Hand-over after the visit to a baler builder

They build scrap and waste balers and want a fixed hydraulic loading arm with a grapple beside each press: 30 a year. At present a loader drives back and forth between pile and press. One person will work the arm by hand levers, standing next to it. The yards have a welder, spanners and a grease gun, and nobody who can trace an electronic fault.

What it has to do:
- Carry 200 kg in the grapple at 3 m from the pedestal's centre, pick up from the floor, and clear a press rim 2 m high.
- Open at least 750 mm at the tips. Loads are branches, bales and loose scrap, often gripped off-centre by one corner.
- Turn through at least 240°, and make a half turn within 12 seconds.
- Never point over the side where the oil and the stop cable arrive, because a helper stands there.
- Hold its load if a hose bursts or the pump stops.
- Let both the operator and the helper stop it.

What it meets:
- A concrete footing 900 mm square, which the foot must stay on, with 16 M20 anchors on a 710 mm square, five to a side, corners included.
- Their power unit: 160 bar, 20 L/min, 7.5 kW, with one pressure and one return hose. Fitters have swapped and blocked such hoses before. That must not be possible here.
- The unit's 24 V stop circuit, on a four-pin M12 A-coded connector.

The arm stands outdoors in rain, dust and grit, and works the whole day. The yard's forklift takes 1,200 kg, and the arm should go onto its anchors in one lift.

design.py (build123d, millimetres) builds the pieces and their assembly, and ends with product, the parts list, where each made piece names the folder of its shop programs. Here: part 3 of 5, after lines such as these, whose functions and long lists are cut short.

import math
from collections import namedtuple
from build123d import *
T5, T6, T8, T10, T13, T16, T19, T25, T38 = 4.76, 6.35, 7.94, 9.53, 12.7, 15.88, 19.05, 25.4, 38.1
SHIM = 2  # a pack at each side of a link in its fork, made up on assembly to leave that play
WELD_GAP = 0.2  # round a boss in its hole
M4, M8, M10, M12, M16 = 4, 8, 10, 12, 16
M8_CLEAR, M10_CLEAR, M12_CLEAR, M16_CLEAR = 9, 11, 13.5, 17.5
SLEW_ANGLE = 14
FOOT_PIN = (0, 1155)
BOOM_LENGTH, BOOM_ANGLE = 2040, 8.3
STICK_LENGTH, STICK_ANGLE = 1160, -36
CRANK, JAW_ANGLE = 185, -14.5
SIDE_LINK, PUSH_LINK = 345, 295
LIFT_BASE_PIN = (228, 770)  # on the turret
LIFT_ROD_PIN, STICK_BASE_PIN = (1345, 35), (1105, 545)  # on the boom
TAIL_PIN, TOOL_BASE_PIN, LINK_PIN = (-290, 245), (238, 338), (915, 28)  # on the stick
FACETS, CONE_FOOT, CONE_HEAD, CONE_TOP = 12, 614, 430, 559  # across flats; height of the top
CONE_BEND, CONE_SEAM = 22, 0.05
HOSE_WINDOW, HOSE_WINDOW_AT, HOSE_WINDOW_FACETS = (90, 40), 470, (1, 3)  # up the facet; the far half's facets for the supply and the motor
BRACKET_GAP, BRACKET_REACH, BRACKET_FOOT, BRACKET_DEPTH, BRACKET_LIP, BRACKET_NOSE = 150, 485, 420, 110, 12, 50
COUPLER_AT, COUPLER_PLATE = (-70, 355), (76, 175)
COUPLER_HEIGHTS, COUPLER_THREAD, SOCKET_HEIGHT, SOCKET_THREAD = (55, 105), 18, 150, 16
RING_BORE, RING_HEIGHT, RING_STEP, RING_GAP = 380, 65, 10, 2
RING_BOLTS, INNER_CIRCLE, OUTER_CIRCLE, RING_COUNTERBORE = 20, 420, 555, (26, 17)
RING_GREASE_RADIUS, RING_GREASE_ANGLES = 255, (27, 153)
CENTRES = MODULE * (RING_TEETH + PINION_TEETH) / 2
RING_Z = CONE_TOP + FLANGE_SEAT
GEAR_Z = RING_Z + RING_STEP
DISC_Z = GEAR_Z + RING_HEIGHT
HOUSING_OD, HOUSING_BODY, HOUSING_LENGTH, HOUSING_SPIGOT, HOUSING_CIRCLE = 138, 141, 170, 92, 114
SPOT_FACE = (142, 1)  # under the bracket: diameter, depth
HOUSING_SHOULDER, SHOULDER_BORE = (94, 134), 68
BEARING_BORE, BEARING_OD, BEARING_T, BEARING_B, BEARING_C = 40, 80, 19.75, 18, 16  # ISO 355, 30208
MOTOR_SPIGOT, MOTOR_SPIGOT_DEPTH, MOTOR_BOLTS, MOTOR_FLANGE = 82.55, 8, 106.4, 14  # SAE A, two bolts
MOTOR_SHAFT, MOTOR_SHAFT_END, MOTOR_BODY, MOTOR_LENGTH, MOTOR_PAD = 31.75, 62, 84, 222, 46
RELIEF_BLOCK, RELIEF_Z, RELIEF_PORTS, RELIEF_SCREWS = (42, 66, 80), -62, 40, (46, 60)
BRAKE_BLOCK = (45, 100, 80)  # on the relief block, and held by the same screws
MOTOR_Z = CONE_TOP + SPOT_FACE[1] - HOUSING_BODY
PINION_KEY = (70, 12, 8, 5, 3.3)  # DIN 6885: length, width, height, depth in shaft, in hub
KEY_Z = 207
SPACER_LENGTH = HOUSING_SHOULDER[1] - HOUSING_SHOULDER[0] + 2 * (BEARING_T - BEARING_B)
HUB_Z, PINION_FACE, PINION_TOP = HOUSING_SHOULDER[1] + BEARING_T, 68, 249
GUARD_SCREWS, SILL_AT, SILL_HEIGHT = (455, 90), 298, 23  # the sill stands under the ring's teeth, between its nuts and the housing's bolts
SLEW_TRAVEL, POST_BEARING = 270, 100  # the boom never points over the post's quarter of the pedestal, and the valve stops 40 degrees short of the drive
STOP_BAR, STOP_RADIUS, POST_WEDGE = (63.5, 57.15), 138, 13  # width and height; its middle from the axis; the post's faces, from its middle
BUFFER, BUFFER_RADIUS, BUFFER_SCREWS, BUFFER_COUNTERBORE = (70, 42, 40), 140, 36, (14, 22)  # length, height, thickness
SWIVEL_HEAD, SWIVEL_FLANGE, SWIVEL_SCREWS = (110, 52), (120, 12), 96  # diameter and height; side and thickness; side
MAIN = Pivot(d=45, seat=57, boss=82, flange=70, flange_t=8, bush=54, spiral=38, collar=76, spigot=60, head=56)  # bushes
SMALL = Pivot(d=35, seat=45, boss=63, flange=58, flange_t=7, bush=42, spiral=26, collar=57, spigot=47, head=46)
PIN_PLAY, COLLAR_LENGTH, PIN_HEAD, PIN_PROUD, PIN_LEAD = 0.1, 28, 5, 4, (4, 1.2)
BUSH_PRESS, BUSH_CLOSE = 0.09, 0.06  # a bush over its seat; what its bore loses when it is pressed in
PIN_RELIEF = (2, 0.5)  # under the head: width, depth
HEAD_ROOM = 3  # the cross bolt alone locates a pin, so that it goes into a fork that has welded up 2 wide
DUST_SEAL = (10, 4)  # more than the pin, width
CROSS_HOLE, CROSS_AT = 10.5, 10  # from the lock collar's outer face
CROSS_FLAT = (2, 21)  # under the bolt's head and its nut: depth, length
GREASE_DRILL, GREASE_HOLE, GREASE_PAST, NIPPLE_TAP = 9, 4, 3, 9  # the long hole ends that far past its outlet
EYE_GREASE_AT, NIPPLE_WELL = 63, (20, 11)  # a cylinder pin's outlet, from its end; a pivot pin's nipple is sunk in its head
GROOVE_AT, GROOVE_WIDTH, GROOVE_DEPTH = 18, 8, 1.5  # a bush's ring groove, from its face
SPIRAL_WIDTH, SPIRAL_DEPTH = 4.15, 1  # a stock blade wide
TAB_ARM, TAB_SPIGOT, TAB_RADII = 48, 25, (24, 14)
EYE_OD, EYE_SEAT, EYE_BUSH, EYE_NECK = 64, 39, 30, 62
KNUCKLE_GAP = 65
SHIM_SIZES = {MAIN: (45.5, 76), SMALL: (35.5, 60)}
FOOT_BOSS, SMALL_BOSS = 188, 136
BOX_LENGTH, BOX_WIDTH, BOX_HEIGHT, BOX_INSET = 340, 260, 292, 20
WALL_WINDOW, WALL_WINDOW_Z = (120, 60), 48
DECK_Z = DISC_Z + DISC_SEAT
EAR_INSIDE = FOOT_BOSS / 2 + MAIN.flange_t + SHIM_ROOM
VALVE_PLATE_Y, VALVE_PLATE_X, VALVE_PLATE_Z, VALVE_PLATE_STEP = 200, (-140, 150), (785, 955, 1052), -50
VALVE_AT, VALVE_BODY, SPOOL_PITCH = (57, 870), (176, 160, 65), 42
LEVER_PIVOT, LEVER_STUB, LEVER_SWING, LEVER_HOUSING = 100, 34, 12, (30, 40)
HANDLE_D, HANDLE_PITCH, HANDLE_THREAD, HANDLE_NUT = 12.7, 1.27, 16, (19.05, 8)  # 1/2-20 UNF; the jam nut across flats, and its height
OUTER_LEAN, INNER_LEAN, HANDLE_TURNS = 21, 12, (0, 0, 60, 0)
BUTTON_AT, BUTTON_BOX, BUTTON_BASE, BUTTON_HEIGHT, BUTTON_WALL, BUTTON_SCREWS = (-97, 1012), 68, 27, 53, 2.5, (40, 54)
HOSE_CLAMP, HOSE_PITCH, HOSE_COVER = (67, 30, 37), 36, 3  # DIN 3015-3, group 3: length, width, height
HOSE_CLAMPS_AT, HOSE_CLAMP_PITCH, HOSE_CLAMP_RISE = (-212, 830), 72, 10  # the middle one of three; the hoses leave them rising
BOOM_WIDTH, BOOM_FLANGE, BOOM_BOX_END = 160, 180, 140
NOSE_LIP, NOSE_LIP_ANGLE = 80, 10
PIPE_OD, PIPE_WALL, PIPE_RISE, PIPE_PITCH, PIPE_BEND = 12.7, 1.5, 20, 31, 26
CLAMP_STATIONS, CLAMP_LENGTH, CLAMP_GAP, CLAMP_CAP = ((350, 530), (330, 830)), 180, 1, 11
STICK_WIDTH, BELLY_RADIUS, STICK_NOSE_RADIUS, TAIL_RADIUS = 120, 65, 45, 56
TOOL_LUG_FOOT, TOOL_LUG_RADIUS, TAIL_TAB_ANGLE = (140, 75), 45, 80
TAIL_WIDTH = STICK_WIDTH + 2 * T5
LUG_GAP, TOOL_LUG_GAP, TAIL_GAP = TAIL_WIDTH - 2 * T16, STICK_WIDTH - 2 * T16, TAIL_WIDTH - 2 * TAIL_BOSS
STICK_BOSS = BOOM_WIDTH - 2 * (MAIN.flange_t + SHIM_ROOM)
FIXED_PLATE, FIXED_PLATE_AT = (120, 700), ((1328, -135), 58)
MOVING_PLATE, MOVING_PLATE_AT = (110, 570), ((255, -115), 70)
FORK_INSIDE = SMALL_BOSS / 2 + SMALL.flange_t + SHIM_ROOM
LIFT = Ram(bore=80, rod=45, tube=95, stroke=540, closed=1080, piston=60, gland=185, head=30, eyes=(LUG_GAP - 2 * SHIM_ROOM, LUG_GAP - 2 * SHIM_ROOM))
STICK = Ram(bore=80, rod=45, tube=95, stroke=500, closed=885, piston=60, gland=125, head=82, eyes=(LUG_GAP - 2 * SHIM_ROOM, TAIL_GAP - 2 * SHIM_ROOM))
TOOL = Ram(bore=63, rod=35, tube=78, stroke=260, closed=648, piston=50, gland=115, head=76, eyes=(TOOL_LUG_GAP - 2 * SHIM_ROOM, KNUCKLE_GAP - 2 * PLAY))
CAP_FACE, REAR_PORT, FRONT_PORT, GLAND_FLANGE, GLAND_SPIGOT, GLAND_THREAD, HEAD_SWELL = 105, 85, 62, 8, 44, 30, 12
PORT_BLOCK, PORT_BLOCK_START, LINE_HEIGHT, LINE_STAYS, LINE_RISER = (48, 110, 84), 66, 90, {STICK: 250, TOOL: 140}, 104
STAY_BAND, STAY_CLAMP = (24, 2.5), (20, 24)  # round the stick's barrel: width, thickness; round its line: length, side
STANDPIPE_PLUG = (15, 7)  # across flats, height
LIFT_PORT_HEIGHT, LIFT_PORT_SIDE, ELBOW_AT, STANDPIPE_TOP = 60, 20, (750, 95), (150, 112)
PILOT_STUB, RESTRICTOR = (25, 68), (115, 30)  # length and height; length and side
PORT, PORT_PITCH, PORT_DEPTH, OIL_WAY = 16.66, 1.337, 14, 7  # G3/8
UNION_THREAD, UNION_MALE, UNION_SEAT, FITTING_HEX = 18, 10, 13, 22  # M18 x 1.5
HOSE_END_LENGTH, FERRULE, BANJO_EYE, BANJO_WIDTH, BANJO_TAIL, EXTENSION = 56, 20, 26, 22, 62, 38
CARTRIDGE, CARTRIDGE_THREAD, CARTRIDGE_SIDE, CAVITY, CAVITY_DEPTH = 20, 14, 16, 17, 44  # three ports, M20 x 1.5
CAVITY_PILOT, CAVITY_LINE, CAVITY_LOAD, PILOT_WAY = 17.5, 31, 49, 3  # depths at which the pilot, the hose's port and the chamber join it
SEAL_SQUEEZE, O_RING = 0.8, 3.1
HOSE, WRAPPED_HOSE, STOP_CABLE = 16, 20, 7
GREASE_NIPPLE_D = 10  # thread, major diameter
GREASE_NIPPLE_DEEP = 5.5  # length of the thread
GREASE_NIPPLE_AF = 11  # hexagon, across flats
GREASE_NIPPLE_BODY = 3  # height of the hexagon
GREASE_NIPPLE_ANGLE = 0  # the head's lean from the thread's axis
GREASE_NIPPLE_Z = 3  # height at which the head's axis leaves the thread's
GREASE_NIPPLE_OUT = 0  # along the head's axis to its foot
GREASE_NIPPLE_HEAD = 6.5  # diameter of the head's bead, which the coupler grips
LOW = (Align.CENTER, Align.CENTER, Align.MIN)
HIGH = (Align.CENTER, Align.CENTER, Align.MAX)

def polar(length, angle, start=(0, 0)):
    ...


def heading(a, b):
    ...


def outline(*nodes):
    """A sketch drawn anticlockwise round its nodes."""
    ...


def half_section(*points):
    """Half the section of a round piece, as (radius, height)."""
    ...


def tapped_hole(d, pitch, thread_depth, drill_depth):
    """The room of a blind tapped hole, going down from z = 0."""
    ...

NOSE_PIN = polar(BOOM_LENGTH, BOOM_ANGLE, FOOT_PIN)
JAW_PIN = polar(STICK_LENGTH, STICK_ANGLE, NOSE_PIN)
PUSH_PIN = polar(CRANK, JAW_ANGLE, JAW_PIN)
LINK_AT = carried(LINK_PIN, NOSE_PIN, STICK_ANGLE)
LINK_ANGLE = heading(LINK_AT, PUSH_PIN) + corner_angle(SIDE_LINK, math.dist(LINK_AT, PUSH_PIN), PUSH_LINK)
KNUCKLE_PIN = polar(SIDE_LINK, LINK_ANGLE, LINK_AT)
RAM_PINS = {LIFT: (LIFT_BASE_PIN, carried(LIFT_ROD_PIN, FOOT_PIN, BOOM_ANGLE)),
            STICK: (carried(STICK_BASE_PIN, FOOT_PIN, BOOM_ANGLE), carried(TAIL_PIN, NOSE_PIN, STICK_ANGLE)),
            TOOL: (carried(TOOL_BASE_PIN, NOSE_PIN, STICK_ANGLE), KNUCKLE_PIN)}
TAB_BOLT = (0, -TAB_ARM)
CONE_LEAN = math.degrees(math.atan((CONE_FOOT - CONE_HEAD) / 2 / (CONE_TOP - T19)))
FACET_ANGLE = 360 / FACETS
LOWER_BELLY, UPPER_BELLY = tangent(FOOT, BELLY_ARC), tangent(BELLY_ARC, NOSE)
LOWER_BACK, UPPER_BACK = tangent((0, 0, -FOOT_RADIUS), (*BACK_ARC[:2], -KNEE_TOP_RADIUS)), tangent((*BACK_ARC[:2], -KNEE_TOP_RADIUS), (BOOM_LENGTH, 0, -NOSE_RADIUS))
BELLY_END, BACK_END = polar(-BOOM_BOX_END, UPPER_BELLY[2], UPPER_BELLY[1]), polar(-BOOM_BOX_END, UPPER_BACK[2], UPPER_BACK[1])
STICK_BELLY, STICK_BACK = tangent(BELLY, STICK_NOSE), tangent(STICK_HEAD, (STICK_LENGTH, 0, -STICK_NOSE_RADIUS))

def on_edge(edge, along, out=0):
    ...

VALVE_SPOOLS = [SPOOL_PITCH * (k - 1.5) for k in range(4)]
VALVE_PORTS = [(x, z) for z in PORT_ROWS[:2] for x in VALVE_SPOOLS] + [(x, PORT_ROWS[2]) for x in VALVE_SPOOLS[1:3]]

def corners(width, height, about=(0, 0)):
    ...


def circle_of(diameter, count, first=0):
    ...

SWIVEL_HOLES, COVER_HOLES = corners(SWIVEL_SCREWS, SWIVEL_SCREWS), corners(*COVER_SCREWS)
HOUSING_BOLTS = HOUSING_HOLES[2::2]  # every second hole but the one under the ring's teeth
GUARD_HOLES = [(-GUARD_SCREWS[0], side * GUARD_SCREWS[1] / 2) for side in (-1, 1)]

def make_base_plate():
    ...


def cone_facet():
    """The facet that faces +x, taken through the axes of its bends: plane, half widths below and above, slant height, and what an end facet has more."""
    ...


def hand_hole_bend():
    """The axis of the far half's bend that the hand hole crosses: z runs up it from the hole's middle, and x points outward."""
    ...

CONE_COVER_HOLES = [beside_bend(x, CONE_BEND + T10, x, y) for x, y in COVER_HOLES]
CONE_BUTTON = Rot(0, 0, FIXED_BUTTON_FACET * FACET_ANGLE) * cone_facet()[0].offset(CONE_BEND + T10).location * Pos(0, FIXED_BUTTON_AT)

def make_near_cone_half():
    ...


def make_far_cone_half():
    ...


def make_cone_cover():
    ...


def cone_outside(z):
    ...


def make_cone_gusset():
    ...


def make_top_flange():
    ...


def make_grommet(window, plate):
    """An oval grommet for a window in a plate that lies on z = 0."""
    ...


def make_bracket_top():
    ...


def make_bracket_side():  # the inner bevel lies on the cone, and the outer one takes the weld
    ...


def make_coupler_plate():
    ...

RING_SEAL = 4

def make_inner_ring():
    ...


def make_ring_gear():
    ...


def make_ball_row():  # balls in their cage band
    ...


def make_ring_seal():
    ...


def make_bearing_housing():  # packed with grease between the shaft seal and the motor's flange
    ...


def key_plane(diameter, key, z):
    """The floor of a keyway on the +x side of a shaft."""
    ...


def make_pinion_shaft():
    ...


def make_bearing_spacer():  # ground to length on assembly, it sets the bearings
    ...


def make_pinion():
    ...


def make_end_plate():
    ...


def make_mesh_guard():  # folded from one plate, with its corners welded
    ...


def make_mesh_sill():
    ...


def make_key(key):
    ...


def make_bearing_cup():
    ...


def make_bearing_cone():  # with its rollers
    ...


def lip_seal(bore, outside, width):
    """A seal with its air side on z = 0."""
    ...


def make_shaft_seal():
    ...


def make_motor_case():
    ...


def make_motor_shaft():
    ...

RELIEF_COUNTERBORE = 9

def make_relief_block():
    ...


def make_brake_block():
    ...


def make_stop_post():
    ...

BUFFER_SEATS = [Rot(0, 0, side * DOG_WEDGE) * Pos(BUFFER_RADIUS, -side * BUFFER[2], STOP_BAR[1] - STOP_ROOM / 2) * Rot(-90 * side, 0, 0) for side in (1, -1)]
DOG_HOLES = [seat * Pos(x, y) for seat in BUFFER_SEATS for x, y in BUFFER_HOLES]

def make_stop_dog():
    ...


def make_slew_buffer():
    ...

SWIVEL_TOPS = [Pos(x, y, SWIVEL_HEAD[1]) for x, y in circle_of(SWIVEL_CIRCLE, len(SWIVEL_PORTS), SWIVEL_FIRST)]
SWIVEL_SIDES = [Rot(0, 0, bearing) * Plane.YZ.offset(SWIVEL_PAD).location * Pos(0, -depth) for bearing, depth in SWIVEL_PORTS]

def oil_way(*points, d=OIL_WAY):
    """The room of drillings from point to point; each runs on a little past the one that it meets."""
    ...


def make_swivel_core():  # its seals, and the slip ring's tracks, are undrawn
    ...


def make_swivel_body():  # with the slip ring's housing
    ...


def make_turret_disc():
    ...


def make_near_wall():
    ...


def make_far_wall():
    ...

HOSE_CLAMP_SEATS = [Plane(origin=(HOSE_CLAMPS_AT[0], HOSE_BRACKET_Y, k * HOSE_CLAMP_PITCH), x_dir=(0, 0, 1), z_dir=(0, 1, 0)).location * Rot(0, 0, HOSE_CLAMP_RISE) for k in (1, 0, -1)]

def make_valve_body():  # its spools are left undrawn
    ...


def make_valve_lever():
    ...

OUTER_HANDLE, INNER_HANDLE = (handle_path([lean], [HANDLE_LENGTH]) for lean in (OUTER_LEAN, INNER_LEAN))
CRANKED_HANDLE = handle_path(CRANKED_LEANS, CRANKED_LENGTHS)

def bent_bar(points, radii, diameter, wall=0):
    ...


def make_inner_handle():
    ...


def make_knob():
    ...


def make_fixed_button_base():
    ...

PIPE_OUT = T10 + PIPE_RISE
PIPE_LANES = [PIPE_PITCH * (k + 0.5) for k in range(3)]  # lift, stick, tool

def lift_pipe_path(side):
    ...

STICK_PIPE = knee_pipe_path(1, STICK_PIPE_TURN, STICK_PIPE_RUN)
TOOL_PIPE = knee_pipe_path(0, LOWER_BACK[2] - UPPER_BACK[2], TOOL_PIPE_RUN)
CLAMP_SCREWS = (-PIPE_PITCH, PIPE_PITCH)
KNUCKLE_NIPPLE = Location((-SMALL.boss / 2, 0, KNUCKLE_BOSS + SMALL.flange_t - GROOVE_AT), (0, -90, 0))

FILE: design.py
def bush_profiles(size):
    """Outside and bore of a flanged bush, each from the flange's face downward; the flange stands on z = 0."""
    top, end, seat, recess, r = size.flange_t, size.flange_t - size.bush, (size.seat + BUSH_PRESS) / 2, (size.d + DUST_SEAL[0]) / 2, (size.d + BUSH_CLOSE) / 2
    outside = [(size.flange / 2 - 0.5, top), (size.flange / 2, top - 0.5), (size.flange / 2, 0), (seat, 0), (seat, end + 2), (seat - 0.7, end)]
    bore = [(recess + 0.4, top), (recess, top - 0.4), (recess, top - DUST_SEAL[1]), (r + 0.5, top - DUST_SEAL[1]), (r, top - DUST_SEAL[1] - 0.5), (r, end + 0.5), (r + 0.5, end)]
    return outside, bore


def spiral_groove(size):
    """One turn, from below the bush's inner end up into its ring groove."""
    r, start = size.d / 2, size.flange_t - size.bush - SPIRAL_WIDTH
    with BuildPart() as groove:
        with BuildLine() as path:
            Helix(size.spiral, size.spiral, r, (0, 0, start))
        add(half_section((r - 1, start), (r + SPIRAL_DEPTH, start), (r + SPIRAL_DEPTH, start + SPIRAL_WIDTH), (r - 1, start + SPIRAL_WIDTH)))
        sweep(path=path.line, is_frenet=True)
    return groove.part


def bush(size):
    """Grease enters the near bush's ring groove, follows its spiral into the boss, and comes up the far bush's spiral; the pin bears on a plain round all over."""
    outside, bore = bush_profiles(size)
    with BuildPart() as part:
        revolve(half_section(*outside, *bore[::-1]), Axis.Z)
        with Locations((0, 0, size.flange_t - GROOVE_AT)):
            Cylinder(size.d / 2 + GROOVE_DEPTH, GROOVE_WIDTH, mode=Mode.SUBTRACT)
        add(spiral_groove(size), mode=Mode.SUBTRACT)
    return part.part


def make_main_bush():
    return bush(MAIN)


def make_small_bush():  # in a knuckle boss its grease hole is pressed in under the nipple
    with BuildPart() as part:
        add(bush(SMALL))
        with Locations(Location((0, 0, SMALL.flange_t - GROOVE_AT), (0, -90, 0))):
            Cylinder(GREASE_HOLE / 2, SMALL.seat, align=LOW, mode=Mode.SUBTRACT)
    return part.part


def make_shim(size):  # a pack is drawn as one ring
    with BuildPart() as shim:
        Cylinder(SHIM_SIZES[size][1] / 2, SHIM, align=LOW)
        Hole(SHIM_SIZES[size][0] / 2)
    return shim.part


def make_dust_seal(size):
    return lip_seal(size.d - 2 * SEAL_SQUEEZE, size.d + DUST_SEAL[0], DUST_SEAL[1])


# A pivot pin's size and the distance from the middle to each collar's outer face.
FOOT_PIVOT = (MAIN, EAR_INSIDE + T19 + COLLAR_LENGTH)
NOSE_PIVOT = (MAIN, BOOM_WIDTH / 2 + T16 + COLLAR_LENGTH)
SMALL_PIVOT = (SMALL, FORK_INSIDE + T16 + COLLAR_LENGTH)
# Its outlet lies in the near bush's ring groove.
GREASE_OUTLETS = {pivot: boss / 2 + pivot[0].flange_t - GROOVE_AT for pivot, boss in ((FOOT_PIVOT, FOOT_BOSS), (NOSE_PIVOT, STICK_BOSS), (SMALL_PIVOT, SMALL_BOSS))}


def pivot_pin_profile(size, reach):
    r, head, neck, tip = (size.d - PIN_PLAY) / 2, size.head / 2, reach + HEAD_ROOM, -reach - PIN_PROUD
    return [(head - 1, neck + PIN_HEAD), (head, neck + PIN_HEAD - 1), (head, neck), (r - PIN_RELIEF[1], neck), (r - PIN_RELIEF[1], neck - PIN_RELIEF[0]), (r, neck - PIN_RELIEF[0]),
            (r, tip + PIN_LEAD[0]), (r - PIN_LEAD[1], tip)]


def greased_pin(profile, outlet, well=0):
    """A pin along z with a grease way from its upper end to an outlet on its +x side."""
    top, tip = profile[0][1], profile[-1][1]
    with BuildPart() as pin:
        revolve(half_section((0, top), *profile, (0, tip)), Axis.Z)
        with Locations((0, 0, top - well)):
            add(tapped_hole(M10, 1, NIPPLE_TAP, top - well - outlet + GREASE_PAST), mode=Mode.SUBTRACT)
            if well:
                Cylinder(NIPPLE_WELL[0] / 2, well, align=LOW, mode=Mode.SUBTRACT)
        with Locations(Location((0, 0, outlet), (0, 90, 0))):
            Cylinder(GREASE_HOLE / 2, MAIN.d, align=LOW, mode=Mode.SUBTRACT)
    return pin.part


def pivot_pin(size, reach):
    with BuildPart() as pin:
        add(greased_pin(pivot_pin_profile(size, reach), GREASE_OUTLETS[size, reach], NIPPLE_WELL[1]))
        with Locations(Location((0, 0, CROSS_AT - reach), (90, 0, 0))):
            Hole(CROSS_HOLE / 2)
    return pin.part


def make_foot_pin():
    return pivot_pin(*FOOT_PIVOT)


def make_nose_pin():
    return pivot_pin(*NOSE_PIVOT)


def make_link_pin():
    return pivot_pin(*SMALL_PIVOT)


LONG_PIN, SHORT_PIN = TAIL_WIDTH / 2, STICK_WIDTH / 2  # from the middle to each lug's outer face


def cylinder_pin_profile(reach):
    r, spigot, top = (SMALL.d - PIN_PLAY) / 2, (TAB_SPIGOT - 2 * WELD_GAP) / 2, reach + PIN_PROUD
    return [(r - PIN_LEAD[1], top), (r, top - PIN_LEAD[0]), (r, -reach), (spigot, -reach), (spigot, 1 - reach - T8), (spigot - 1, -reach - T8)]


def cylinder_pin(reach):
    return greased_pin(cylinder_pin_profile(reach), reach + PIN_PROUD - EYE_GREASE_AT)


def make_long_cylinder_pin():
    return cylinder_pin(LONG_PIN)


def make_short_cylinder_pin():
    return cylinder_pin(SHORT_PIN)


def make_pin_tab():
    with BuildPart() as tab:
        with BuildSketch():
            add(outline((0, 0, TAB_RADII[0]), (*TAB_BOLT, TAB_RADII[1])))
            Circle(TAB_SPIGOT / 2, mode=Mode.SUBTRACT)
            with Locations(TAB_BOLT):
                Circle(M8_CLEAR / 2, mode=Mode.SUBTRACT)
        extrude(amount=T8)
    return tab.part


# ================================================================ cylinders (bought): rear pin along z at the origin, rod along x, ports toward y
def ram_front(ram):
    return CAP_FACE + ram.piston + ram.stroke + ram.gland


def along_x(*points):
    """Half the section of a round piece on the x axis, as (x, radius)."""
    with BuildSketch() as sketch:
        with BuildLine():
            Polyline(*points, close=True)
        make_face()
    return sketch.sketch


def ram_ring(start, end, inner, outer):
    with BuildPart() as ring:
        revolve(along_x((start, inner), (end, inner), (end, outer), (start, outer)), Axis.X)
    return ring.part


def upright(x, y, z=0):
    return Location((x, y, z), (-90, 0, 0))


LIFT_SEAT = 4 - LIFT.tube / 2


def cartridge_seats(ram):
    """The lift cylinder's one cartridge holds its cap side; the others have one for the cap side and one for the rod side."""
    return [Location((REAR_PORT, LIFT_SEAT, 0), (90, 0, 0))] if ram is LIFT else [upright(REAR_PORT, PORT_BLOCK[1], side * CARTRIDGE_SIDE) for side in (1, -1)]


ELBOW_PATH = [(ELBOW_AT[0] - 45, ELBOW_AT[1], -LIFT_PORT_SIDE), (*ELBOW_AT, -LIFT_PORT_SIDE), (ELBOW_AT[0], STANDPIPE_TOP[0], -LIFT_PORT_SIDE)]
LIFT_FRONT_PORT = ram_front(LIFT) - FRONT_PORT
LIFT_STUBS = [Location(ELBOW_PATH[0], (0, -90, 0)), upright(*ELBOW_PATH[2]), upright(LIFT_FRONT_PORT, STANDPIPE_TOP[1]), Location((LIFT_FRONT_PORT - PILOT_STUB[0], PILOT_STUB[1], 0), (0, -90, 0))]
LIFT_PORTS = [upright(REAR_PORT, LIFT_PORT_HEIGHT, side * LIFT_PORT_SIDE) for side in (-1, 1)]  # the cap side's hose, and the pilot's
PORT_HEIGHT = PORT_BLOCK[1] - CAVITY_LINE
SIDE_PORTS = [Pos(REAR_PORT, PORT_HEIGHT, PORT_BLOCK[2] / 2), Location((REAR_PORT, PORT_HEIGHT, -PORT_BLOCK[2] / 2), (180, 0, 0))]


def lift_ways():
    """Hose to cartridge, cartridge to cap side, pilot to cartridge, the elbow, and the rod side with its branch to the pilot."""
    line, load, pilot = (LIFT_SEAT + depth for depth in (CAVITY_LINE, CAVITY_LOAD, CAVITY_PILOT))
    return [oil_way((REAR_PORT, LIFT_PORT_HEIGHT, -LIFT_PORT_SIDE), (REAR_PORT, line, -LIFT_PORT_SIDE), (REAR_PORT, line, 0)), oil_way((REAR_PORT, load, 0), (CAP_FACE + 1, load, 0)),
            oil_way((REAR_PORT, LIFT_PORT_HEIGHT, LIFT_PORT_SIDE), (REAR_PORT, pilot, LIFT_PORT_SIDE), (REAR_PORT, pilot, 0), d=PILOT_WAY), bent_bar(ELBOW_PATH, [20], OIL_WAY),
            oil_way((LIFT_FRONT_PORT, STANDPIPE_TOP[1], 0), (LIFT_FRONT_PORT, 0, 0)), oil_way((LIFT_FRONT_PORT, PILOT_STUB[1], 0), (LIFT_FRONT_PORT - PILOT_STUB[0], PILOT_STUB[1], 0), d=PILOT_WAY)]


def block_ways(port):
    """Near cartridge to cap side, far cartridge to rod side, and from each hose's port across to the other cartridge's pilot."""
    load, pilot, z = PORT_BLOCK[1] - CAVITY_LOAD, PORT_BLOCK[1] - CAVITY_PILOT + 1.5, CARTRIDGE_SIDE
    return [oil_way((REAR_PORT, load, z), (REAR_PORT, 0, 0), (CAP_FACE + 1, 0, 0)),
            oil_way((REAR_PORT, load, -z), (LINE_RISER, load, -z), (LINE_RISER, LINE_HEIGHT, -z), (port, LINE_HEIGHT, -z), (port, 0, -z)),
            *[oil_way((REAR_PORT + 4 * side, PORT_HEIGHT, side * z), (REAR_PORT + 4 * side, pilot, -side * z), d=PILOT_WAY) for side in (1, -1)]]


def make_barrel(ram):
    r, end, port = ram.tube / 2, ram_front(ram) - GLAND_FLANGE, ram_front(ram) - FRONT_PORT
    swell = r + HEAD_SWELL / 2
    with BuildPart() as barrel:
        revolve(along_x((22, 0), (22, 24), (50, r), (end - ram.head - 3, r), (end - ram.head, swell), (end, swell), (end, 0)), Axis.X)
        Cylinder(EYE_OD / 2, ram.eyes[0])
        if ram is LIFT:
            with Locations(*LIFT_PORTS):
                Cylinder(BANJO_EYE / 2 + 1, LIFT_PORT_HEIGHT, align=HIGH)
                Cylinder(PORT / 2, PORT_DEPTH, align=HIGH, mode=Mode.SUBTRACT)
            with Locations(upright(port, 0)):
                Cylinder(9.5, STANDPIPE_TOP[1], align=LOW)
            with Locations(LIFT_STUBS[3]):
                Cylinder(6, PILOT_STUB[0], align=HIGH)
            add(bent_bar(ELBOW_PATH, [20], 14))
            with Locations(upright(ELBOW_AT[0] - 32, 0, -LIFT_PORT_SIDE)):  # the elbow's stay
                Box(12, 8, ELBOW_AT[1], align=LOW)
            with Locations(*LIFT_STUBS):
                Cylinder(UNION_THREAD / 2, UNION_MALE, align=LOW)
                Cylinder(UNION_THREAD / 2 + 1.5, 6, align=HIGH)
                Cylinder(OIL_WAY / 2, 2 * UNION_MALE, mode=Mode.SUBTRACT)
        else:
            with Locations((PORT_BLOCK_START, 0, 0)):
                Box(*PORT_BLOCK, align=(Align.MIN, Align.MIN, Align.CENTER))
            with Locations(upright(port, 0, -CARTRIDGE_SIDE)):
                Cylinder(9, STANDPIPE_TOP[1] - STANDPIPE_PLUG[1], align=LOW)
                add(hexagon(STANDPIPE_PLUG[0], STANDPIPE_TOP[1] - STANDPIPE_PLUG[1], STANDPIPE_TOP[1]))
            stay = LINE_STAYS[ram]
            with Locations(upright(stay, 0, -CARTRIDGE_SIDE)):
                if ram is STICK:
                    Box(*STAY_CLAMP, LINE_HEIGHT + STAY_CLAMP[1] / 2, align=LOW)
                else:
                    Box(10, 6, LINE_HEIGHT, align=LOW)
            if ram is STICK:
                add(ram_ring(stay - STAY_BAND[0] / 2, stay + STAY_BAND[0] / 2, ram.bore / 2, r + STAY_BAND[1]))
            with Locations(Location((LINE_RISER, LINE_HEIGHT, -CARTRIDGE_SIDE), (0, 90, 0))):  # the line to the rod side
                Cylinder(PIPE_OD / 2, port - LINE_RISER, align=LOW)
            with Locations(*SIDE_PORTS):
                CounterBoreHole(OIL_WAY / 2, PORT / 2, PORT_DEPTH, PORT_BLOCK[2] / 2 - CARTRIDGE_SIDE)
        with Locations(*cartridge_seats(ram)):
            CounterBoreHole(CAVITY / 2, CARTRIDGE / 2, CARTRIDGE_THREAD, CAVITY_DEPTH)
            Hole(CAVITY / 2 - 2, CAVITY_LOAD + 5)
            Cylinder(15, 10, align=LOW, mode=Mode.SUBTRACT)
        for drilled in lift_ways() if ram is LIFT else block_ways(port):
            add(drilled, mode=Mode.SUBTRACT)
        revolve(along_x((CAP_FACE, 0), (CAP_FACE, ram.bore / 2), (end, ram.bore / 2), (end, 0)), Axis.X, mode=Mode.SUBTRACT)
        Hole(EYE_SEAT / 2)
    return barrel.part


def gland_grooves(ram):
    """Rod seal, wiper and O-ring: start, end, inner and outer radius."""
    front, rod, bore = ram_front(ram), ram.rod / 2, ram.bore / 2
    return {"rod seal": (front - 30, front - 23, rod, rod + 5), "wiper": (front - 7, front - 2, rod, rod + 4), "O-ring": (front - 46, front - 42, bore - 2.6, bore)}


def piston_grooves(ram):
    bore = ram.bore / 2
    return {"piston seal": (CAP_FACE + 10, CAP_FACE + 18, bore - 7, bore), "wear band": (CAP_FACE + 26, CAP_FACE + 41, bore - 2.5, bore - 0.03)}


def make_gland(ram):
    front, rod, bore, swell = ram_front(ram), ram.rod / 2 + 0.05, ram.bore / 2, (ram.tube + HEAD_SWELL) / 2
    back, spigot = front - ram.gland, front - GLAND_FLANGE - GLAND_SPIGOT
    with BuildPart() as gland:
        revolve(along_x((back, rod), (back, bore - 5), (spigot, bore - 5), (spigot, bore), (front - GLAND_FLANGE, bore), (front - GLAND_FLANGE, swell - 1), (front - GLAND_FLANGE + 1, swell),
                        (front - 2, swell), (front, swell - 2), (front, rod)), Axis.X)
        for groove in gland_grooves(ram).values():
            add(ram_ring(*groove), mode=Mode.SUBTRACT)
    return gland.part


PISTON_SPIGOT, PISTON_WEB = 14, 22


def make_piston(ram):
    bore, front = ram.bore / 2 - 0.1, CAP_FACE + ram.piston
    with BuildPart() as piston:
        revolve(along_x((CAP_FACE, 17), (CAP_FACE, bore), (front, bore), (front, PISTON_SPIGOT), (CAP_FACE + PISTON_WEB + 12, PISTON_SPIGOT), (CAP_FACE + PISTON_WEB + 12, 10), (CAP_FACE + 14, 10),
                        (CAP_FACE + 14, 17)), Axis.X)
        for start, end, inner, _ in piston_grooves(ram).values():
            add(ram_ring(start, end, inner, ram.bore), mode=Mode.SUBTRACT)
    return piston.part


def make_piston_bolt():
    with BuildPart() as bolt:
        revolve(along_x((CAP_FACE + 2, 0), (CAP_FACE + 2, 15), (CAP_FACE + 14, 15), (CAP_FACE + 14, 10), (CAP_FACE + 70, 10), (CAP_FACE + 70, 0)), Axis.X)
    return bolt.part

def make_rod(ram):
    r, shoulder, start = ram.rod / 2, CAP_FACE + ram.piston, CAP_FACE + PISTON_WEB + 12
    with BuildPart() as rod:
        revolve(along_x((start, 10), (start, PISTON_SPIGOT), (shoulder, PISTON_SPIGOT), (shoulder, r), (ram.closed - EYE_NECK, r), (ram.closed - EYE_NECK, 0), (CAP_FACE + 74, 0), (CAP_FACE + 74, 10)), Axis.X)
    return rod.part


EYE_NIPPLE = upright(TOOL.closed, EYE_OD / 2)


def make_rod_eye(ram):
    neck = ram.rod / 2 + 6
    with BuildPart() as eye:
        revolve(along_x((ram.closed - EYE_NECK, 0), (ram.closed - EYE_NECK, neck - 2), (ram.closed - EYE_NECK + 2, neck), (ram.closed, neck), (ram.closed, 0)), Axis.X)
        with Locations((ram.closed, 0, 0)):
            Cylinder(EYE_OD / 2, ram.eyes[1])
            Hole(EYE_SEAT / 2)
        if ram is TOOL:  # greased between its bushes
            with Locations(EYE_NIPPLE):
                CounterBoreHole(GREASE_HOLE / 2, M10 / 2, NIPPLE_TAP, EYE_OD / 2)
    return eye.part


def make_ram_seal(ram, which):  # each is drawn free, standing into the face that it presses
    start, end, inner, outer = {**gland_grooves(ram), **piston_grooves(ram)}[which]
    middle, height = (start + end) / 2, outer - inner
    if which == "wear band":
        return ram_ring(start, end, inner, outer)
    with BuildPart() as seal:
        if which == "O-ring":
            with Locations(Location((middle, 0, 0), (0, 90, 0))):
                Torus(inner + O_RING / 2, O_RING / 2)
        elif which == "piston seal":
            revolve(along_x((start, inner), (end, inner), (end, inner + height / 2), (middle + 1, outer + SEAL_SQUEEZE), (middle - 1, outer + SEAL_SQUEEZE), (start, inner + height / 2)), Axis.X)
        elif which == "rod seal":  # a U-cup, open toward the oil
            revolve(along_x((start + 0.5, inner - SEAL_SQUEEZE), (start + 2, inner - SEAL_SQUEEZE), (middle + 1, inner), (end, inner), (end, outer), (start + 0.5, outer),
                            (start + 0.5, outer - height / 3), (middle - 1, inner + height / 2), (start + 0.5, inner + height / 4)), Axis.X)
        else:
            revolve(along_x((start, inner + 1), (end - 1, inner - SEAL_SQUEEZE / 2), (end, inner - SEAL_SQUEEZE / 2), (end - 1, inner + 2), (end, inner + 2), (end, outer), (start, outer)), Axis.X)
    return seal.part


def make_eye_bush():
    with BuildPart() as part:
        Cylinder(EYE_SEAT / 2, EYE_BUSH, align=HIGH)
        Hole(SMALL.d / 2)
        chamfer(part.edges().filter_by(GeomType.CIRCLE), 0.4)
    return part.part


# ================================================================ fittings and fasteners (bought)
def hexagon(across_flats, start, end):
    """A hexagon with chamfered corners between two heights."""
    r, cut = across_flats / 2, across_flats * 0.09
    with BuildPart() as part:
        with BuildSketch(Plane.XY.offset(start)):
            RegularPolygon(r, 6, major_radius=False)
        extrude(amount=end - start)
        revolve(half_section((0, start), (r - 0.1, start), (r * 1.2, start + cut * 0.8), (r * 1.2, end - cut * 0.8), (r - 0.1, end), (0, end)), Axis.Z, mode=Mode.INTERSECT)
    return part.part


HEXAGONS = {8: (13, 5.3, 6.8), 10: (16, 6.4, 8.4), 12: (18, 7.5, 10.8), 16: (24, 10, 14.8)}  # across flats, head, nut
WASHERS = {8: (8.7, 16.6, 2.5), 10: (10.7, 21, 2.5), 12: (13, 19.5, 2), 16: (17, 30, 3)}  # wedge-locking pairs up to M12, plain for M16
SOCKET_HEADS = {4: (7, 3), 8: (13, 6), 10: (16, 8), 12: (18, 10), 16: (24, 14)}  # head, key


def shank(d, length):
    return half_section((0, 0), (d / 2, 0), (d / 2, 0.6 - length), (d / 2 - 0.6, -length), (0, -length))


def make_hex_bolt(d, length):
    with BuildPart() as bolt:
        add(hexagon(HEXAGONS[d][0], 0, HEXAGONS[d][1]))
        revolve(shank(d, length), Axis.Z)
    return bolt.part


def make_cap_screw(d, length):
    head, key = SOCKET_HEADS[d]
    with BuildPart() as screw:
        Cylinder(head / 2, d, align=LOW)
        chamfer(screw.edges().group_by(Axis.Z)[-1], d / 12)
        revolve(shank(d, length), Axis.Z)
        with BuildSketch(Plane.XY.offset(d)):
            RegularPolygon(key / 2, 6, major_radius=False)
        extrude(amount=-0.55 * d, mode=Mode.SUBTRACT)
    return screw.part


def make_nut(d, locking=False):
    across, _, height = HEXAGONS[d]
    with BuildPart() as nut:
        add(hexagon(across, 0, height))
        if locking:
            Cylinder(across / 2 - 0.5, height + 3, align=LOW)
        Hole(d / 2)
    return nut.part


def plain_nut(d, across, height):
    with BuildPart() as nut:
        add(hexagon(across, 0, height))
        Hole(d / 2)
    return nut.part


def make_handle_nut():
    return plain_nut(HANDLE_D, *HANDLE_NUT)


def make_washer(d):
    bore, outside, thickness = WASHERS[d]
    with BuildPart() as washer:
        Cylinder(outside / 2, thickness, align=LOW)
        Hole(bore / 2)
    return washer.part


def make_grease_nipple_nipple():
    lean = math.radians(GREASE_NIPPLE_ANGLE)
    along = (math.sin(lean), 0, math.cos(lean))
    with BuildPart() as nipple:
        Cylinder(GREASE_NIPPLE_D / 2, GREASE_NIPPLE_DEEP, align=(Align.CENTER, Align.CENTER, Align.MAX))
        chamfer(nipple.edges().group_by(Axis.Z)[0], 0.6)
        with BuildSketch():
            RegularPolygon(GREASE_NIPPLE_AF / 2, 6, major_radius=False, rotation=30)  # a flat faces +x
        extrude(amount=GREASE_NIPPLE_BODY)
        with BuildSketch(Plane(origin=(0, 0, GREASE_NIPPLE_Z), x_dir=(along[2], 0, -along[0]), z_dir=(0, -1, 0))):  # half the head
            f = GREASE_NIPPLE_OUT
            Polygon((0, 0), (3, 0), (3, f), (2.45, f + 1.4), (2.45, f + 2.8), (GREASE_NIPPLE_HEAD / 2, f + 3.8), (GREASE_NIPPLE_HEAD / 2, f + 4.9), (1.6, f + 7.5), (0, f + 7.5), align=None)
        revolve(axis=Axis((0, 0, GREASE_NIPPLE_Z), along))
        with Locations(Plane(origin=(0, 0, GREASE_NIPPLE_Z), x_dir=(along[2], 0, -along[0]), z_dir=along).offset(GREASE_NIPPLE_OUT + 7.5)):
            Cylinder(1, 1, mode=Mode.SUBTRACT)
            with Locations((0, 0, -0.9)):
                Sphere(0.9)  # the ball that closes it
        with Locations((0, 0, -GREASE_NIPPLE_DEEP)):
            Cylinder(1.25, GREASE_NIPPLE_DEEP + GREASE_NIPPLE_Z, align=(Align.CENTER, Align.CENTER, Align.MIN), mode=Mode.SUBTRACT)
    return nipple.part


def make_pipe_union():  # the pipe ends at z = 0
    with BuildPart() as union:
        add(hexagon(FITTING_HEX, -14, 3))
        add(hexagon(19, 4, UNION_SEAT - 1))
        Cylinder(UNION_THREAD / 2, UNION_SEAT + UNION_MALE, align=LOW)
        Cylinder(PIPE_OD / 2, 14, align=HIGH, mode=Mode.SUBTRACT)
        Hole(OIL_WAY / 2)
    return union.part


def make_hose_end():
    with BuildPart() as end:
        add(hexagon(FITTING_HEX, 0, 16))
        revolve(half_section((0, 16), (6, 16), (6, 22), (FERRULE / 2 - 1, 22), (FERRULE / 2, 24), (FERRULE / 2, HOSE_END_LENGTH), (0, HOSE_END_LENGTH)), Axis.Z)
        Cylinder(UNION_THREAD / 2, UNION_MALE, align=LOW, mode=Mode.SUBTRACT)
        Hole(OIL_WAY / 2)
    return end.part


def make_banjo():  # the hose leaves along x
    with BuildPart() as banjo:
        Cylinder(BANJO_EYE / 2, BANJO_WIDTH, align=LOW)
        chamfer(banjo.edges().filter_by(GeomType.CIRCLE), 1.5)
        with Locations((0, 0, BANJO_WIDTH / 2)):
            with Locations(Rot(0, 90, 0)):
                Cylinder(6, BANJO_TAIL, align=LOW)
                with Locations((0, 0, BANJO_TAIL)):
                    Cylinder(FERRULE / 2, 34, align=HIGH)
                Cylinder(OIL_WAY / 2, BANJO_TAIL, align=LOW, mode=Mode.SUBTRACT)
            Cylinder(10.5, 10, mode=Mode.SUBTRACT)
        Hole(PORT / 2 + 0.1)
    return banjo.part


BANJO_THREAD = 11


def make_banjo_bolt():
    with BuildPart() as bolt:
        add(hexagon(FITTING_HEX, 0, 8))
        revolve(shank(PORT, BANJO_WIDTH + BANJO_THREAD), Axis.Z)
        with Locations((0, 0, -5)):
            Cylinder(OIL_WAY / 2 + 1, 40, align=HIGH, mode=Mode.SUBTRACT)
        with Locations(Location((0, 0, -BANJO_WIDTH / 2), (0, 90, 0))):
            Hole(3)
    return bolt.part


def make_port_extension():
    with BuildPart() as extension:
        add(hexagon(FITTING_HEX + 2, 0, EXTENSION))
        revolve(shank(PORT, BANJO_THREAD), Axis.Z)
        with Locations((0, 0, EXTENSION)):
            CounterBoreHole(OIL_WAY / 2, PORT / 2, PORT_DEPTH)
    return extension.part


def make_holding_valve():
    """Two lands part its pilot, line and load ports. Oil passes freely from line to load, and back only while the pilot is pressed."""
    neck, land, nose = CAVITY / 2 - 2, CAVITY / 2, 1 - CAVITY_DEPTH
    with BuildPart() as valve:
        add(hexagon(FITTING_HEX, 0, 9))
        Cylinder(5, 16, align=LOW)
        revolve(half_section((0, 0), (CARTRIDGE / 2, 0), (CARTRIDGE / 2, -12), (neck, -12), (neck, -21), (land, -21), (land, -25), (neck, -25), (neck, -37), (land, -37), (land, nose),
                             (4, nose), (4, -36), (0, -36)), Axis.Z)
        with Locations(Location((0, 0, -CAVITY_LINE), (90, 0, 0))):
            Hole(3)
    return valve.part


def make_restrictor():  # its poppet is undrawn
    length, side = RESTRICTOR
    with BuildPart() as restrictor:
        add(hexagon(FITTING_HEX, 0, 16))
        with Locations((0, 0, 16)):
            Box(side, side, length - 16, align=LOW)
        chamfer(restrictor.edges().filter_by(Axis.Z).group_by(Axis.Z)[-1], 3)
        with Locations((0, 0, length)):
            Cylinder(UNION_THREAD / 2, UNION_MALE, align=LOW)
        Cylinder(UNION_THREAD / 2, UNION_MALE, align=LOW, mode=Mode.SUBTRACT)
        Hole(OIL_WAY / 2)
    return restrictor.part


COUPLER_STEM = 30


def make_coupler():  # ISO 7241-A, on a bulkhead stem
    with BuildPart() as coupler:
        add(hexagon(27, 0, 12))
        revolve(half_section((0, 12), (13, 12), (13, 26), (17, 26), (17, 52), (15, 54), (0, 54)), Axis.Z)
        Cylinder(COUPLER_THREAD / 2, COUPLER_STEM, align=HIGH)
        with Locations((0, 0, 54)):
            CounterBoreHole(OIL_WAY / 2, 9, 22)
    return coupler.part


RETURN_HEX = 12


def make_return_union():  # ISO 8434-1, 12L: it has no valve to shut the return, and takes no quick coupler
    with BuildPart() as union:
        add(hexagon(FITTING_HEX + 2, 0, RETURN_HEX))
        Cylinder(UNION_THREAD / 2, RETURN_HEX + UNION_MALE, align=LOW)
        Cylinder(COUPLER_THREAD / 2, COUPLER_STEM, align=HIGH)
        Hole(5)
    return union.part


def make_coupler_nut():
    return plain_nut(COUPLER_THREAD, 24, 7)


SOCKET_BOOT = 40


def make_stop_socket():  # IEC 61076-2-101, M12 A-coded, moulded onto its lead
    with BuildPart() as socket:
        revolve(half_section((0, -SOCKET_BOOT), (STOP_CABLE / 2 + 1, -SOCKET_BOOT), (6.5, -15), (SOCKET_THREAD / 2, -15), (SOCKET_THREAD / 2, 0), (10, 0), (10, 4), (6, 4), (6, -5),
                             (4.2, -5), (4.2, 3.5), (0, 3.5)), Axis.Z)
        with Locations(*[(x, y, 3.5) for x, y in circle_of(5.5, 4, 45)]):
            Cylinder(0.55, 8, align=HIGH, mode=Mode.SUBTRACT)
    return socket.part


# ================================================================ places
# In a link's frame x runs along the link, y points up and z toward the near side.
def at(frame, point, angle=0):
    return frame * Pos(*point[:2]) * Rot(0, 0, angle)


def sides(frame, inside, thickness):
    """The near and the far one of two plates."""
    return [frame * Pos(0, 0, inside), frame * Pos(0, 0, -inside - thickness)]


def ends(frame, half):
    """Two round pieces that face outward."""
    return [frame * Rot(turn, 0, 0) * Pos(0, 0, half) for turn in (0, 180)]


def flanks(frame, inside, thickness):
    """Two gussets that stand out sideways."""
    return [frame * Rot(0, turn, 0) * Pos(thickness / 2, 0, inside) * Rot(0, -90, 0) for turn in (0, 180)]


def lying(frame, drop=0):
    return frame * Pos(0, -drop, 0) * Rot(-90, 0, 0)


def across(frame):
    return frame * Rot(0, -90, 0)


def lifted(places, height, flip=False):
    return [place * Pos(0, 0, height) * Rot(180 * flip, 0, 0) for place in places]


def tip_of(frame, points):
    """The end of a pipe or rod, with z pointing onward."""
    return frame * Plane(origin=points[-1], z_dir=Vector(points[-1]) - Vector(points[-2])).location


PEDESTAL = Rot(0, 0, -SLEW_ANGLE)
DRIVE = PEDESTAL * Pos(-CENTRES, 0, MOTOR_Z)
RELIEF = DRIVE * Plane(origin=(-MOTOR_PAD, 0, RELIEF_Z), x_dir=(0, -1, 0), z_dir=(-1, 0, 0)).location
FAR_CONE = PEDESTAL * Rot(0, 0, FACET_ANGLE)
COUPLERS = PEDESTAL * Plane(origin=(*COUPLER_AT, T19), x_dir=(0, -1, 0), z_dir=(-1, 0, 0)).location
SWIVEL = Pos(0, 0, DECK_Z - T25)
STOP_DOG = SWIVEL * Pos(0, 0, -STOP_BAR[1])
FIXED_BUTTON = FAR_CONE * CONE_BUTTON
HOSE_BRACKET = Pos(0, 0, HOSE_CLAMPS_AT[1])
HOSE_CLAMPS = [HOSE_BRACKET * seat * Pos(0, 0, HOSE_CLAMP[2] / 2) for seat in HOSE_CLAMP_SEATS]
TURRET = Plane.XZ.location
VALVE, BUTTON = (Plane(origin=(x, VALVE_PLATE_Y + T10, z), x_dir=(-1, 0, 0), z_dir=(0, 1, 0)).location for x, z in (VALVE_AT, BUTTON_AT))
BOOM, ARM, JAW = at(TURRET, FOOT_PIN, BOOM_ANGLE), at(TURRET, NOSE_PIN, STICK_ANGLE), at(TURRET, JAW_PIN, JAW_ANGLE)
LINKS, PUSH = at(TURRET, LINK_AT, LINK_ANGLE), at(TURRET, KNUCKLE_PIN, heading(KNUCKLE_PIN, PUSH_PIN))
FIXED, MOVING = at(ARM, *FIXED_PLATE_AT), at(JAW, *MOVING_PLATE_AT)
BARREL = {ram: at(TURRET, pins[0], heading(*pins)) for ram, pins in RAM_PINS.items()}
RAM_OUT = {ram: math.dist(*pins) - ram.closed for ram, pins in RAM_PINS.items()}
ROD = {ram: BARREL[ram] * Pos(RAM_OUT[ram], 0, 0) for ram in RAM_PINS}
LUGS = [at(TURRET, LIFT_BASE_PIN), at(BOOM, LIFT_ROD_PIN, UPPER_BELLY[2] + 180), at(BOOM, STICK_BASE_PIN, UPPER_BACK[2]), at(ARM, TAIL_PIN, TAIL_TAB_ANGLE), at(ARM, TOOL_BASE_PIN, STICK_BACK[2])]
LUG_REACH, LUG_GAPS = [LONG_PIN] * 4 + [SHORT_PIN], [LUG_GAP] * 3 + [TAIL_GAP, TOOL_LUG_GAP]
PIVOTS = [(at(TURRET, FOOT_PIN), *FOOT_PIVOT), (at(BOOM, (BOOM_LENGTH, 0)), *NOSE_PIVOT),
          *[(frame, *SMALL_PIVOT) for frame in (JAW, at(JAW, (CRANK, 0)), LINKS, at(LINKS, (SIDE_LINK, 0)))]]
SMALL_BOSSES = [at(ARM, LINK_PIN), at(ARM, (STICK_LENGTH, 0)), at(PUSH, (PUSH_LINK, 0))]
MAIN_BUSHES = ends(BOOM, FOOT_BOSS / 2) + ends(ARM, STICK_BOSS / 2)
SMALL_BUSHES = [place for frame in (*SMALL_BOSSES, PUSH) for place in ends(frame, SMALL_BOSS / 2)]
EYE_BUSHES = [place for ram in RAM_PINS for frame, width in zip((BARREL[ram], ROD[ram] * Pos(ram.closed, 0, 0)), ram.eyes) for place in ends(frame, width / 2)]
MAIN_SHIMS = ends(PIVOTS[0][0], EAR_INSIDE - SHIM) + ends(PIVOTS[1][0], BOOM_WIDTH / 2 - SHIM)
SMALL_SHIMS = [place for frame, _, _ in PIVOTS[2:] for place in ends(frame, FORK_INSIDE - SHIM)] + [place for frame, gap in zip(LUGS, LUG_GAPS) for place in ends(frame, gap / 2 - SHIM)]
KNUCKLE_BOSSES = ends(PUSH, KNUCKLE_GAP / 2)
CROSS_HEADS, CROSS_NUTS = ([frame * Pos(0, way * (size.collar / 2 - CROSS_FLAT[0]), CROSS_AT - reach) * Rot(-90 * way, 0, 0) for frame, size, reach in PIVOTS] for way in (1, -1))
TAB_WASHERS = [frame * Pos(*TAB_BOLT, -reach - T8) * Rot(180, 0, 0) for frame, reach in zip(LUGS, LUG_REACH)]
HOUSING_WASHERS = [DRIVE * Pos(x, y, HOUSING_BODY - SPOT_FACE[1] + T16) for x, y in HOUSING_BOLTS]
RING_WASHERS = [Pos(x, y, DECK_Z) for x, y in circle_of(OUTER_CIRCLE, RING_BOLTS)]
NIPPLES = ([Pos(*polar(RING_GREASE_RADIUS, a), DECK_Z) for a in RING_GREASE_ANGLES] + [frame * Pos(0, 0, reach + HEAD_ROOM + PIN_HEAD - NIPPLE_WELL[1]) for frame, _, reach in PIVOTS]
           + [frame * Pos(0, 0, reach + PIN_PROUD) for frame, reach in zip(LUGS, LUG_REACH)] + [boss * KNUCKLE_NIPPLE for boss in KNUCKLE_BOSSES] + [ROD[TOOL] * EYE_NIPPLE])
CONE_WINDOWS = [FAR_CONE * Rot(0, 0, k * FACET_ANGLE) * cone_facet()[0].offset(CONE_BEND).location * Pos(0, HOSE_WINDOW_AT) * Rot(0, 0, 90) for k in HOSE_WINDOW_FACETS]
CONE_COVER = FAR_CONE * hand_hole_bend()
END_WALLS = [across(at(TURRET, (x, DECK_Z))) for x in (BOX_LENGTH / 2 - BOX_INSET, BOX_INSET + T13 - BOX_LENGTH / 2)]
TURRET_COVER = END_WALLS[1] * Pos(0, BOX_HEIGHT / 2, T13)
COVER_BOLTS = lifted([CONE_COVER * place for place in CONE_COVER_HOLES] + [TURRET_COVER * Pos(x, y) for x, y in COVER_HOLES], T5)
GUARD_BOLTS = [PEDESTAL * Pos(x, y, CONE_TOP + T16 + T5) for x, y in GUARD_HOLES]
NOSE_LIP_PLACE = at(BOOM, polar(T10, UPPER_BELLY[2] - 90, BELLY_END), UPPER_BELLY[2] + NOSE_LIP_ANGLE) * Pos(-NOSE_LIP / 2, 0, 0)
BEARINGS = [DRIVE * Pos(0, 0, HOUSING_SHOULDER[0]) * Rot(180, 0, 0), DRIVE * Pos(0, 0, HOUSING_SHOULDER[1])]
LEVERS = [VALVE * Pos(x, LEVER_PIVOT, VALVE_BODY[2] / 2) * Rot(-90, 0, 0) for x in VALVE_SPOOLS[::-1]]
HANDLES = [lever * Pos(0, 0, LEVER_STUB - HANDLE_THREAD) * Rot(0, 0, -turn) for lever, turn in zip(LEVERS, HANDLE_TURNS)]
KNOBS = [tip_of(handle, path[0]) * Pos(0, 0, -HANDLE_THREAD) for handle, path in zip(HANDLES, (OUTER_HANDLE, INNER_HANDLE, INNER_HANDLE, CRANKED_HANDLE))]
CLAMPS = [at(BOOM, on_edge(edge, s, PIPE_OUT), edge[2]) for edge, stations in zip((LOWER_BACK, UPPER_BACK), CLAMP_STATIONS) for s in stations]
CLAMP_BOLTS = [clamp * Pos(0, CLAMP_CAP, z) * Rot(-90, 0, 0) for clamp in CLAMPS for z in CLAMP_SCREWS]
PIPES = [BOOM * Pos(0, 0, side * lane) for lane in PIPE_LANES for side in (1, -1)]
PIPE_POINTS = [lift_pipe_path(1)[0], lift_pipe_path(-1)[0], *[STICK_PIPE[0]] * 2, *[TOOL_PIPE[0]] * 2]
UNIONS = [tip_of(pipe, points[::way]) for way in (-1, 1) for pipe, points in zip(PIPES, PIPE_POINTS)]
COUPLER_PLACES = [COUPLERS * Pos(0, z, T10) for z in COUPLER_HEIGHTS]
HOSE_ENDS = (lifted(UNIONS, UNION_SEAT) + [BARREL[LIFT] * stub for stub in lifted(LIFT_STUBS[:1], RESTRICTOR[0]) + LIFT_STUBS[1:]]
             + lifted(COUPLER_PLACES, UNION_MALE - COUPLER_STEM, flip=True))
VALVE_TAILS = (-90, -35, -35, 0) * 2 + (-45, -45)
VALVE_FACES = [VALVE * Pos(x, z, VALVE_BODY[2]) for x, z in VALVE_PORTS]
BANJOS = ([face * Pos(0, 0, EXTENSION * (k < 4)) * Rot(0, 0, tail) for k, (face, tail) in enumerate(zip(VALVE_FACES, VALVE_TAILS))]
          + [RELIEF * Pos(0, side * RELIEF_PORTS / 2, RELIEF_BLOCK[0] + BRAKE_BLOCK[0]) * Rot(0, 0, 180) for side in (1, -1)] + [BARREL[LIFT] * port for port in LIFT_PORTS]
          + [BARREL[ram] * port * Rot(0, 0, side * tail) for ram, tail in ((STICK, 180), (TOOL, -58)) for port, side in zip(SIDE_PORTS, (1, -1))]
          + [SWIVEL * port * Rot(0, 0, 90) for port in SWIVEL_TOPS] + [PEDESTAL * SWIVEL * port * Rot(0, 0, 180) for port in SWIVEL_SIDES])
HOLDING_VALVES = [BARREL[ram] * seat for ram in RAM_PINS for seat in cartridge_seats(ram)]

if __name__ == "__main__":
    base_plate, cone_gusset, bracket_side, swivel_core, swivel_body = make_base_plate(), make_cone_gusset(), make_bracket_side(), make_swivel_core(), make_swivel_body()
    inner_ring, ring_gear, ball_row, ring_seal = make_inner_ring(), make_ring_gear(), make_ball_row(), make_ring_seal()
    bearing_cup, bearing_cone, motor_case, motor_shaft, relief_block = make_bearing_cup(), make_bearing_cone(), make_motor_case(), make_motor_shaft(), make_relief_block()
    brake_block = make_brake_block()
    valve_body, valve_lever, inner_handle, knob = make_valve_body(), make_valve_lever(), make_inner_handle(), make_knob()
    main_bush, small_bush, eye_bush, main_seal, small_seal = make_main_bush(), make_small_bush(), make_eye_bush(), make_dust_seal(MAIN), make_dust_seal(SMALL)
    barrel, gland, rod, rod_eye, piston = ({ram: make(ram) for ram in RAM_PINS} for make in (make_barrel, make_gland, make_rod, make_rod_eye, make_piston))

    def placed(part, places):
        return [place * part for place in places]

    assembly = Compound(children=[
        PEDESTAL * base_plate,  # Base plate-1
        FAR_CONE * make_far_cone_half(),  # Far cone half-1
        FAR_CONE * Rot(0, 0, 180) * make_near_cone_half(),  # Near cone half-1
        *placed(cone_gusset, [PEDESTAL * Rot(0, 0, 90 * k) * at(TURRET, (cone_outside(T19) - T10 / math.cos(math.radians(CONE_LEAN)), T19)) * Pos(0, 0, -T13 / 2) for k in range(4)]),  # Cone gusset
        PEDESTAL * Pos(0, 0, CONE_TOP) * make_top_flange(),  # Top flange-1
        *placed(make_grommet(HOSE_WINDOW, T10), CONE_WINDOWS),  # Cone grommet
        CONE_COVER * make_cone_cover(),  # Cone cover-1
        *placed(make_hex_bolt(8, 16), COVER_BOLTS + GUARD_BOLTS),  # Cover bolt
        PEDESTAL * Pos(0, 0, CONE_TOP) * make_bracket_top(),  # Bracket top-1
        *placed(bracket_side, sides(PEDESTAL * at(TURRET, (0, CONE_TOP)), BRACKET_GAP / 2, T10)),  # Bracket side
        COUPLERS * make_coupler_plate(),  # Coupler plate-1
        COUPLER_PLACES[0] * make_coupler(),  # Coupler-1
        COUPLER_PLACES[1] * make_return_union(),  # Return union-1
        *placed(make_coupler_nut(), lifted(COUPLER_PLACES, -T10, flip=True)),  # Coupler nut
        COUPLERS * Pos(0, SOCKET_HEIGHT, T10) * make_stop_socket(),  # Stop socket-1
        FIXED_BUTTON * make_fixed_button_base(),  # Fixed button base-1
        PEDESTAL * Rot(0, 0, POST_BEARING) * Pos(0, 0, CONE_TOP + T38) * make_stop_post(),  # Stop post-1

        PEDESTAL * Pos(0, 0, RING_Z) * inner_ring,  # Inner ring-1
        Pos(0, 0, RING_Z) * ring_gear,  # Ring gear-1
        Pos(0, 0, RING_Z) * ball_row,  # Ball row-1
        *placed(ring_seal, [Pos(0, 0, GEAR_Z + 1), Pos(0, 0, RING_Z + RING_HEIGHT - RING_SEAL - 1)]),  # Ring seal
        *placed(make_cap_screw(16, 65), [PEDESTAL * Pos(x, y, RING_Z + RING_HEIGHT - RING_COUNTERBORE[1]) for x, y in circle_of(INNER_CIRCLE, RING_BOLTS)]),  # Ring screw
        *placed(make_washer(16), RING_WASHERS),  # Ring washer
        *placed(make_hex_bolt(16, 110), lifted(RING_WASHERS, WASHERS[16][2])),  # Ring bolt
        *placed(make_nut(16), lifted(RING_WASHERS, GEAR_Z - DECK_Z, flip=True)),  # Ring nut

        DRIVE * make_bearing_housing(),  # Bearing housing-1
        *placed(bearing_cup, BEARINGS),  # Bearing cup
        *placed(bearing_cone, BEARINGS),  # Bearing cone
        DRIVE * Pos(0, 0, HOUSING_LENGTH - 1) * Rot(180, 0, 0) * make_shaft_seal(),  # Shaft seal-1
        DRIVE * make_pinion_shaft(),  # Pinion shaft-1
        BEARINGS[1] * Pos(0, 0, BEARING_T - BEARING_B - SPACER_LENGTH) * make_bearing_spacer(),  # Bearing spacer-1
        DRIVE * key_plane(BEARING_BORE, PINION_KEY, KEY_Z).location * make_key(PINION_KEY),  # Pinion key-1
        DRIVE * Pos(0, 0, HUB_Z) * make_pinion(),  # Pinion-1
        DRIVE * Pos(0, 0, PINION_TOP) * make_end_plate(),  # End plate-1
        DRIVE * Pos(0, 0, PINION_TOP + T10) * make_washer(12),  # End washer-1
        DRIVE * Pos(0, 0, PINION_TOP + T10 + WASHERS[12][2]) * make_hex_bolt(12, 30),  # End bolt-1
        PEDESTAL * Pos(0, 0, CONE_TOP + T16) * make_mesh_guard(),  # Mesh guard-1
        PEDESTAL * Pos(-SILL_AT, 0, CONE_TOP + T16) * make_mesh_sill(),  # Mesh sill-1
        *placed(make_washer(10), HOUSING_WASHERS),  # Housing washer
        *placed(make_cap_screw(10, 35), lifted(HOUSING_WASHERS, WASHERS[10][2])),  # Housing bolt
        DRIVE * motor_case,  # Motor case-1
        DRIVE * motor_shaft,  # Motor shaft-1
        *placed(make_cap_screw(12, 35), [DRIVE * Pos(x, y, -MOTOR_FLANGE) * Rot(180, 0, 0) for x, y in circle_of(MOTOR_BOLTS, 2, 90)]),  # Motor screw
        RELIEF * relief_block,  # Relief block-1
        RELIEF * Pos(0, 0, RELIEF_BLOCK[0]) * brake_block,  # Brake block-1
        *placed(make_cap_screw(8, 90), [RELIEF * Pos(x, y, RELIEF_BLOCK[0] + BRAKE_BLOCK[0] - RELIEF_COUNTERBORE) for x, y in corners(*RELIEF_SCREWS)]),  # Block screw

        SWIVEL * swivel_core,  # Swivel core-1
        PEDESTAL * SWIVEL * swivel_body,  # Swivel body-1
        *placed(make_cap_screw(8, 30), [SWIVEL * Pos(x, y, -SWIVEL_FLANGE[1]) * Rot(180, 0, 0) for x, y in SWIVEL_HOLES]),  # Swivel screw

        Pos(0, 0, DISC_Z) * make_turret_disc(),  # Turret disc-1
        STOP_DOG * make_stop_dog(),  # Stop dog-1
        *placed(make_slew_buffer(), [STOP_DOG * seat for seat in BUFFER_SEATS]),  # Slew buffer

        *placed(make_cap_screw(8, 30), lifted([STOP_DOG * hole for hole in DOG_HOLES], BUFFER[2] - BUFFER_COUNTERBORE[1])),  # Buffer screw
        sides(at(TURRET, (0, DECK_Z)), BOX_WIDTH / 2 - T13, T13)[0] * make_near_wall(),  # Near wall-1
        sides(at(TURRET, (0, DECK_Z)), BOX_WIDTH / 2 - T13, T13)[1] * make_far_wall(),  # Far wall-1
        sides(at(TURRET, (0, DECK_Z + WALL_WINDOW_Z)), BOX_WIDTH / 2 - T13, T13)[1] * make_grommet(WALL_WINDOW, T13),  # Wall grommet-1
